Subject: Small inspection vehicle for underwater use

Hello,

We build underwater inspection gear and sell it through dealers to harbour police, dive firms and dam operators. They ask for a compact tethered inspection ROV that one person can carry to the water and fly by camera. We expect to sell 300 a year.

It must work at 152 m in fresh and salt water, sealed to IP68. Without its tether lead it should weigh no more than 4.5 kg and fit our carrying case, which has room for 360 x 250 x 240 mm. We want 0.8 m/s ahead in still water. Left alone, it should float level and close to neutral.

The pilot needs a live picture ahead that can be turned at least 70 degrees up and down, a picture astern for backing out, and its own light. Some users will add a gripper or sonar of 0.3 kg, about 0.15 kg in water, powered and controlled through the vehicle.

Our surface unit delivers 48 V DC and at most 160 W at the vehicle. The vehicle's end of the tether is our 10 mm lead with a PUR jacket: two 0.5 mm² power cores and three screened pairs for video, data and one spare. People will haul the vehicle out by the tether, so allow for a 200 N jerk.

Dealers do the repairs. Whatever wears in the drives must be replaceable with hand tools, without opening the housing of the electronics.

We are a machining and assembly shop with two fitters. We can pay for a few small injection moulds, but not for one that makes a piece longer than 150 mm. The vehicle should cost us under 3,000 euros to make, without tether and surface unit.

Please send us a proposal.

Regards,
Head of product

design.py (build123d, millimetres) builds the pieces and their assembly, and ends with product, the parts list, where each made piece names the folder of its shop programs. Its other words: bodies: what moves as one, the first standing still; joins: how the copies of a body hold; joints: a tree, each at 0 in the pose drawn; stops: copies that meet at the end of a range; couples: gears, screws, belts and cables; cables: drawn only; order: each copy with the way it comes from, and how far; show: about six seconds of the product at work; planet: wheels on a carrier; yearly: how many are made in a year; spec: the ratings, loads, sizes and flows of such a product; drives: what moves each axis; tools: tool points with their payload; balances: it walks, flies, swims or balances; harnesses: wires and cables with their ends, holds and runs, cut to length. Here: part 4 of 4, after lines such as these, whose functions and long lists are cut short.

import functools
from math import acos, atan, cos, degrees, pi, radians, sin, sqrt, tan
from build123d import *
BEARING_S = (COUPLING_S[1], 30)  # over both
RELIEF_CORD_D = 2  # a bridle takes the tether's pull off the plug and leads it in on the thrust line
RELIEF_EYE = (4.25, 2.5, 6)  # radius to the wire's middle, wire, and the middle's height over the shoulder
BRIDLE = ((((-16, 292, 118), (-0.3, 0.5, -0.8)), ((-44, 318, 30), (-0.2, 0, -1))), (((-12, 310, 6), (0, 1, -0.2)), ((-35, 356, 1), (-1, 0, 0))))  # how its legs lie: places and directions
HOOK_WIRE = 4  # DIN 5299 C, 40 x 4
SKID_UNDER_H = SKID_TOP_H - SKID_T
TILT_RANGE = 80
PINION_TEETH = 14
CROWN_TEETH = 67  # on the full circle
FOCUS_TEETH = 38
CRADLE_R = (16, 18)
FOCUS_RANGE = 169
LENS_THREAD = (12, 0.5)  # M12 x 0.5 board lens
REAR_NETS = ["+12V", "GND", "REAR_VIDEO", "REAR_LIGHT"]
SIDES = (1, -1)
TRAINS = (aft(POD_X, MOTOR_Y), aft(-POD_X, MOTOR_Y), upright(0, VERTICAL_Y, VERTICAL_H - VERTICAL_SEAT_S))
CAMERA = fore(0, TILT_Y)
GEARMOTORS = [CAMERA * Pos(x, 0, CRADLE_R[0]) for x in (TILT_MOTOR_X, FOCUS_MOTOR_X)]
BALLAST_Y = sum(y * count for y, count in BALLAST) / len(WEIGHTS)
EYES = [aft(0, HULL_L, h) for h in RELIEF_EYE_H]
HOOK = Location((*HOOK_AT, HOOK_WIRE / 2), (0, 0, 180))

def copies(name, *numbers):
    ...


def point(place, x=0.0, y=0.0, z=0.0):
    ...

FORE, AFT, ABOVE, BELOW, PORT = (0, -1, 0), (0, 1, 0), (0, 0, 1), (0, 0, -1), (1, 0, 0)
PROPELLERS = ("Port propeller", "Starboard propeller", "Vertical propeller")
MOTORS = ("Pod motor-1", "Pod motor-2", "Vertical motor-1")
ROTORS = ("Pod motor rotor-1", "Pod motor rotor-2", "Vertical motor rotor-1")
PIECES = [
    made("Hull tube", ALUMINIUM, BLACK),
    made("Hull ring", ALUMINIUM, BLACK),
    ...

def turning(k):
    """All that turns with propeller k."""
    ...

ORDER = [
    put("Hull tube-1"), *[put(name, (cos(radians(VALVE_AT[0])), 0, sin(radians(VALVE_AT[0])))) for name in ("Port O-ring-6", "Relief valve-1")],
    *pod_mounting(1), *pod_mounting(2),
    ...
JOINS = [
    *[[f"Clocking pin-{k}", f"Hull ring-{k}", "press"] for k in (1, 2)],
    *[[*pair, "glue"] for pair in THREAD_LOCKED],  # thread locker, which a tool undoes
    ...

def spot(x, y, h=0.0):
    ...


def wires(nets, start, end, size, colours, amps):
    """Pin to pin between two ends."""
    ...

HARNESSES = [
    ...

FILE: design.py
    {"name": "Rear camera", "after": "@electronics",
     "ends": {"board": {"board": "Processor board-1", "ref": "J2"}, "camera": {"board": "Rear light board-1", "ref": "J1"}},
     "runs": [{"via": ["board", 100, spot(-18, 172, 18), spot(-20, 190, 24), "camera"], "cover": "twisted"}],
     "wires": wires(REAR_NETS, "board", "camera", "AWG28", ("red", "black", "yellow", "blue"), (0.13, 0.09, 0.02, 0.05))},
]

product = {
    "name": "Tethered inspection micro ROV",
    "yearly": 300,
    "pieces": {name: entry for piece in PIECES for name, entry in piece.items()},
    "bodies": {
        "hull": ["Hull tube-1"],
        **{name.lower(): turning(k + 1) for k, name in enumerate(PROPELLERS)},
        "camera": ["Cradle-1", "Camera-1", "Focus stop-1", "Interface board-1", "Loop clip-1", *copies("Gearmotor", 1, 2), *copies("Pivot pin", 1, 2), *copies("Gearmotor screw", 1, 2, 3, 4), *copies("Camera screw", *range(1, 7))],
        "lens": ["Lens-1", "Focus ring-1", "Focus screw-1", "Focus pin-1"],
        **{name: [f"Gearmotor shaft-{k}", f"Pinion-{k}", f"Pinion nut-{k}"] for k, name in ((1, "tilt pinion"), (2, "focus pinion"))},
    },
    "joins": JOINS,
    "joints": [
        *[{"name": name.lower(), "type": "hinge", "on": "hull", "moves": name.lower(), "at": point(place, z=sum(BEARING_S) / 2), "axis": axis}
          for name, place, axis in zip(PROPELLERS, TRAINS, (FORE, FORE, ABOVE))],
        {"name": "tilt", "type": "hinge", "on": "hull", "moves": "camera", "at": point(CAMERA), "axis": PORT, "range": [-TILT_RANGE, TILT_RANGE]},
        {"name": "focus", "type": "screw", "on": "camera", "moves": "lens", "at": point(CAMERA, z=CRADLE_R[1]), "axis": FORE, "pitch": LENS_THREAD[1], "range": [-FOCUS_RANGE, FOCUS_RANGE]},
        *[{"name": name, "type": "hinge", "on": "camera", "moves": name, "at": point(place), "axis": FORE} for name, place in zip(("tilt pinion", "focus pinion"), GEARMOTORS)],
    ],
    "stops": [
        *[{"joint": "tilt", "at": side * TILT_RANGE, "between": ["Cradle-1", f"Tilt stop-{k}"]} for side, k in zip(SIDES, (2, 1))],
        *[{"joint": "focus", "at": side * FOCUS_RANGE, "between": ["Focus pin-1", "Focus stop-1"]} for side in SIDES],
    ],
    "couples": [
        {"follows": "tilt pinion", "drive": "tilt", "ratio": CROWN_TEETH / PINION_TEETH, "between": ["Pinion-1", "Crown gear-1"], "planet": True},
        {"follows": "focus pinion", "drive": "focus", "ratio": -FOCUS_TEETH / PINION_TEETH, "between": ["Pinion-2", "Focus ring-1"]},
    ],
    "drives": [
        *[{"joint": name.lower(), "by": [motor, rotor], "rated": rated, "peak": peak, "speed": 6 * rpm}
          for name, motor, rotor, (rated, peak, rpm) in zip(PROPELLERS, MOTORS, ROTORS, ((0.05, 0.12, 4500), (0.05, 0.12, 4500), (0.03, 0.08, 4200)))],
        {"joint": "tilt", "by": ["Gearmotor-1", "Gearmotor shaft-1"], "rated": 0.2, "peak": 0.4, "speed": 36},
        {"joint": "focus", "by": ["Gearmotor-2", "Gearmotor shaft-2"], "rated": 0.03, "peak": 0.1, "speed": 66},
    ],
    "tools": [{"on": "Skid-1", "at": spot(0, BALLAST_Y, SKID_UNDER_H), "payload_kg": 0.3}],  # a gripper or sonar goes on the two rear studs in place of the weights
    "balances": True,
    "cables": [{"d": RELIEF_CORD_D, "finish": "black plastic",  # the bridle: one cord, on which the hook runs; its turns round eyes and hook are not drawn
                "through": [["hull", point(eye, z=RELIEF_EYE[2] + RELIEF_EYE[0] + RELIEF_EYE[1] / 2), AFT], *[["hull", *bight] for bight in leg], ["hull", point(HOOK, y=-HOOK_WIRE / 2), FORE]]}
               for eye, leg in zip(EYES, BRIDLE)],
    "harnesses": HARNESSES,
    "order": ORDER,
    "show": [
        {"light": True, "seconds": 0.5},
        {"move": {"vertical propeller": -1440, "tilt": 70}, "seconds": 2},
        {"move": {"port propeller": 1440, "starboard propeller": -1440, "tilt": -45}, "seconds": 3.2},
        {"move": {"port propeller": 2160, "starboard propeller": -720, "tilt": 0, "focus": 90}, "seconds": 1.5},
    ],
    "spec": {"size": [225, 320, 210], "grams": 3800, "volts": 48, "watts": 160, "ip": 68,  # rated to 152 m, 15.3 bar outside
             "loads": [{"on": eye, "newtons": 100, "way": AFT} for eye in copies("Relief eye", 1, 2)]},  # hauled out by its tether with a jerk of five times its weight
}
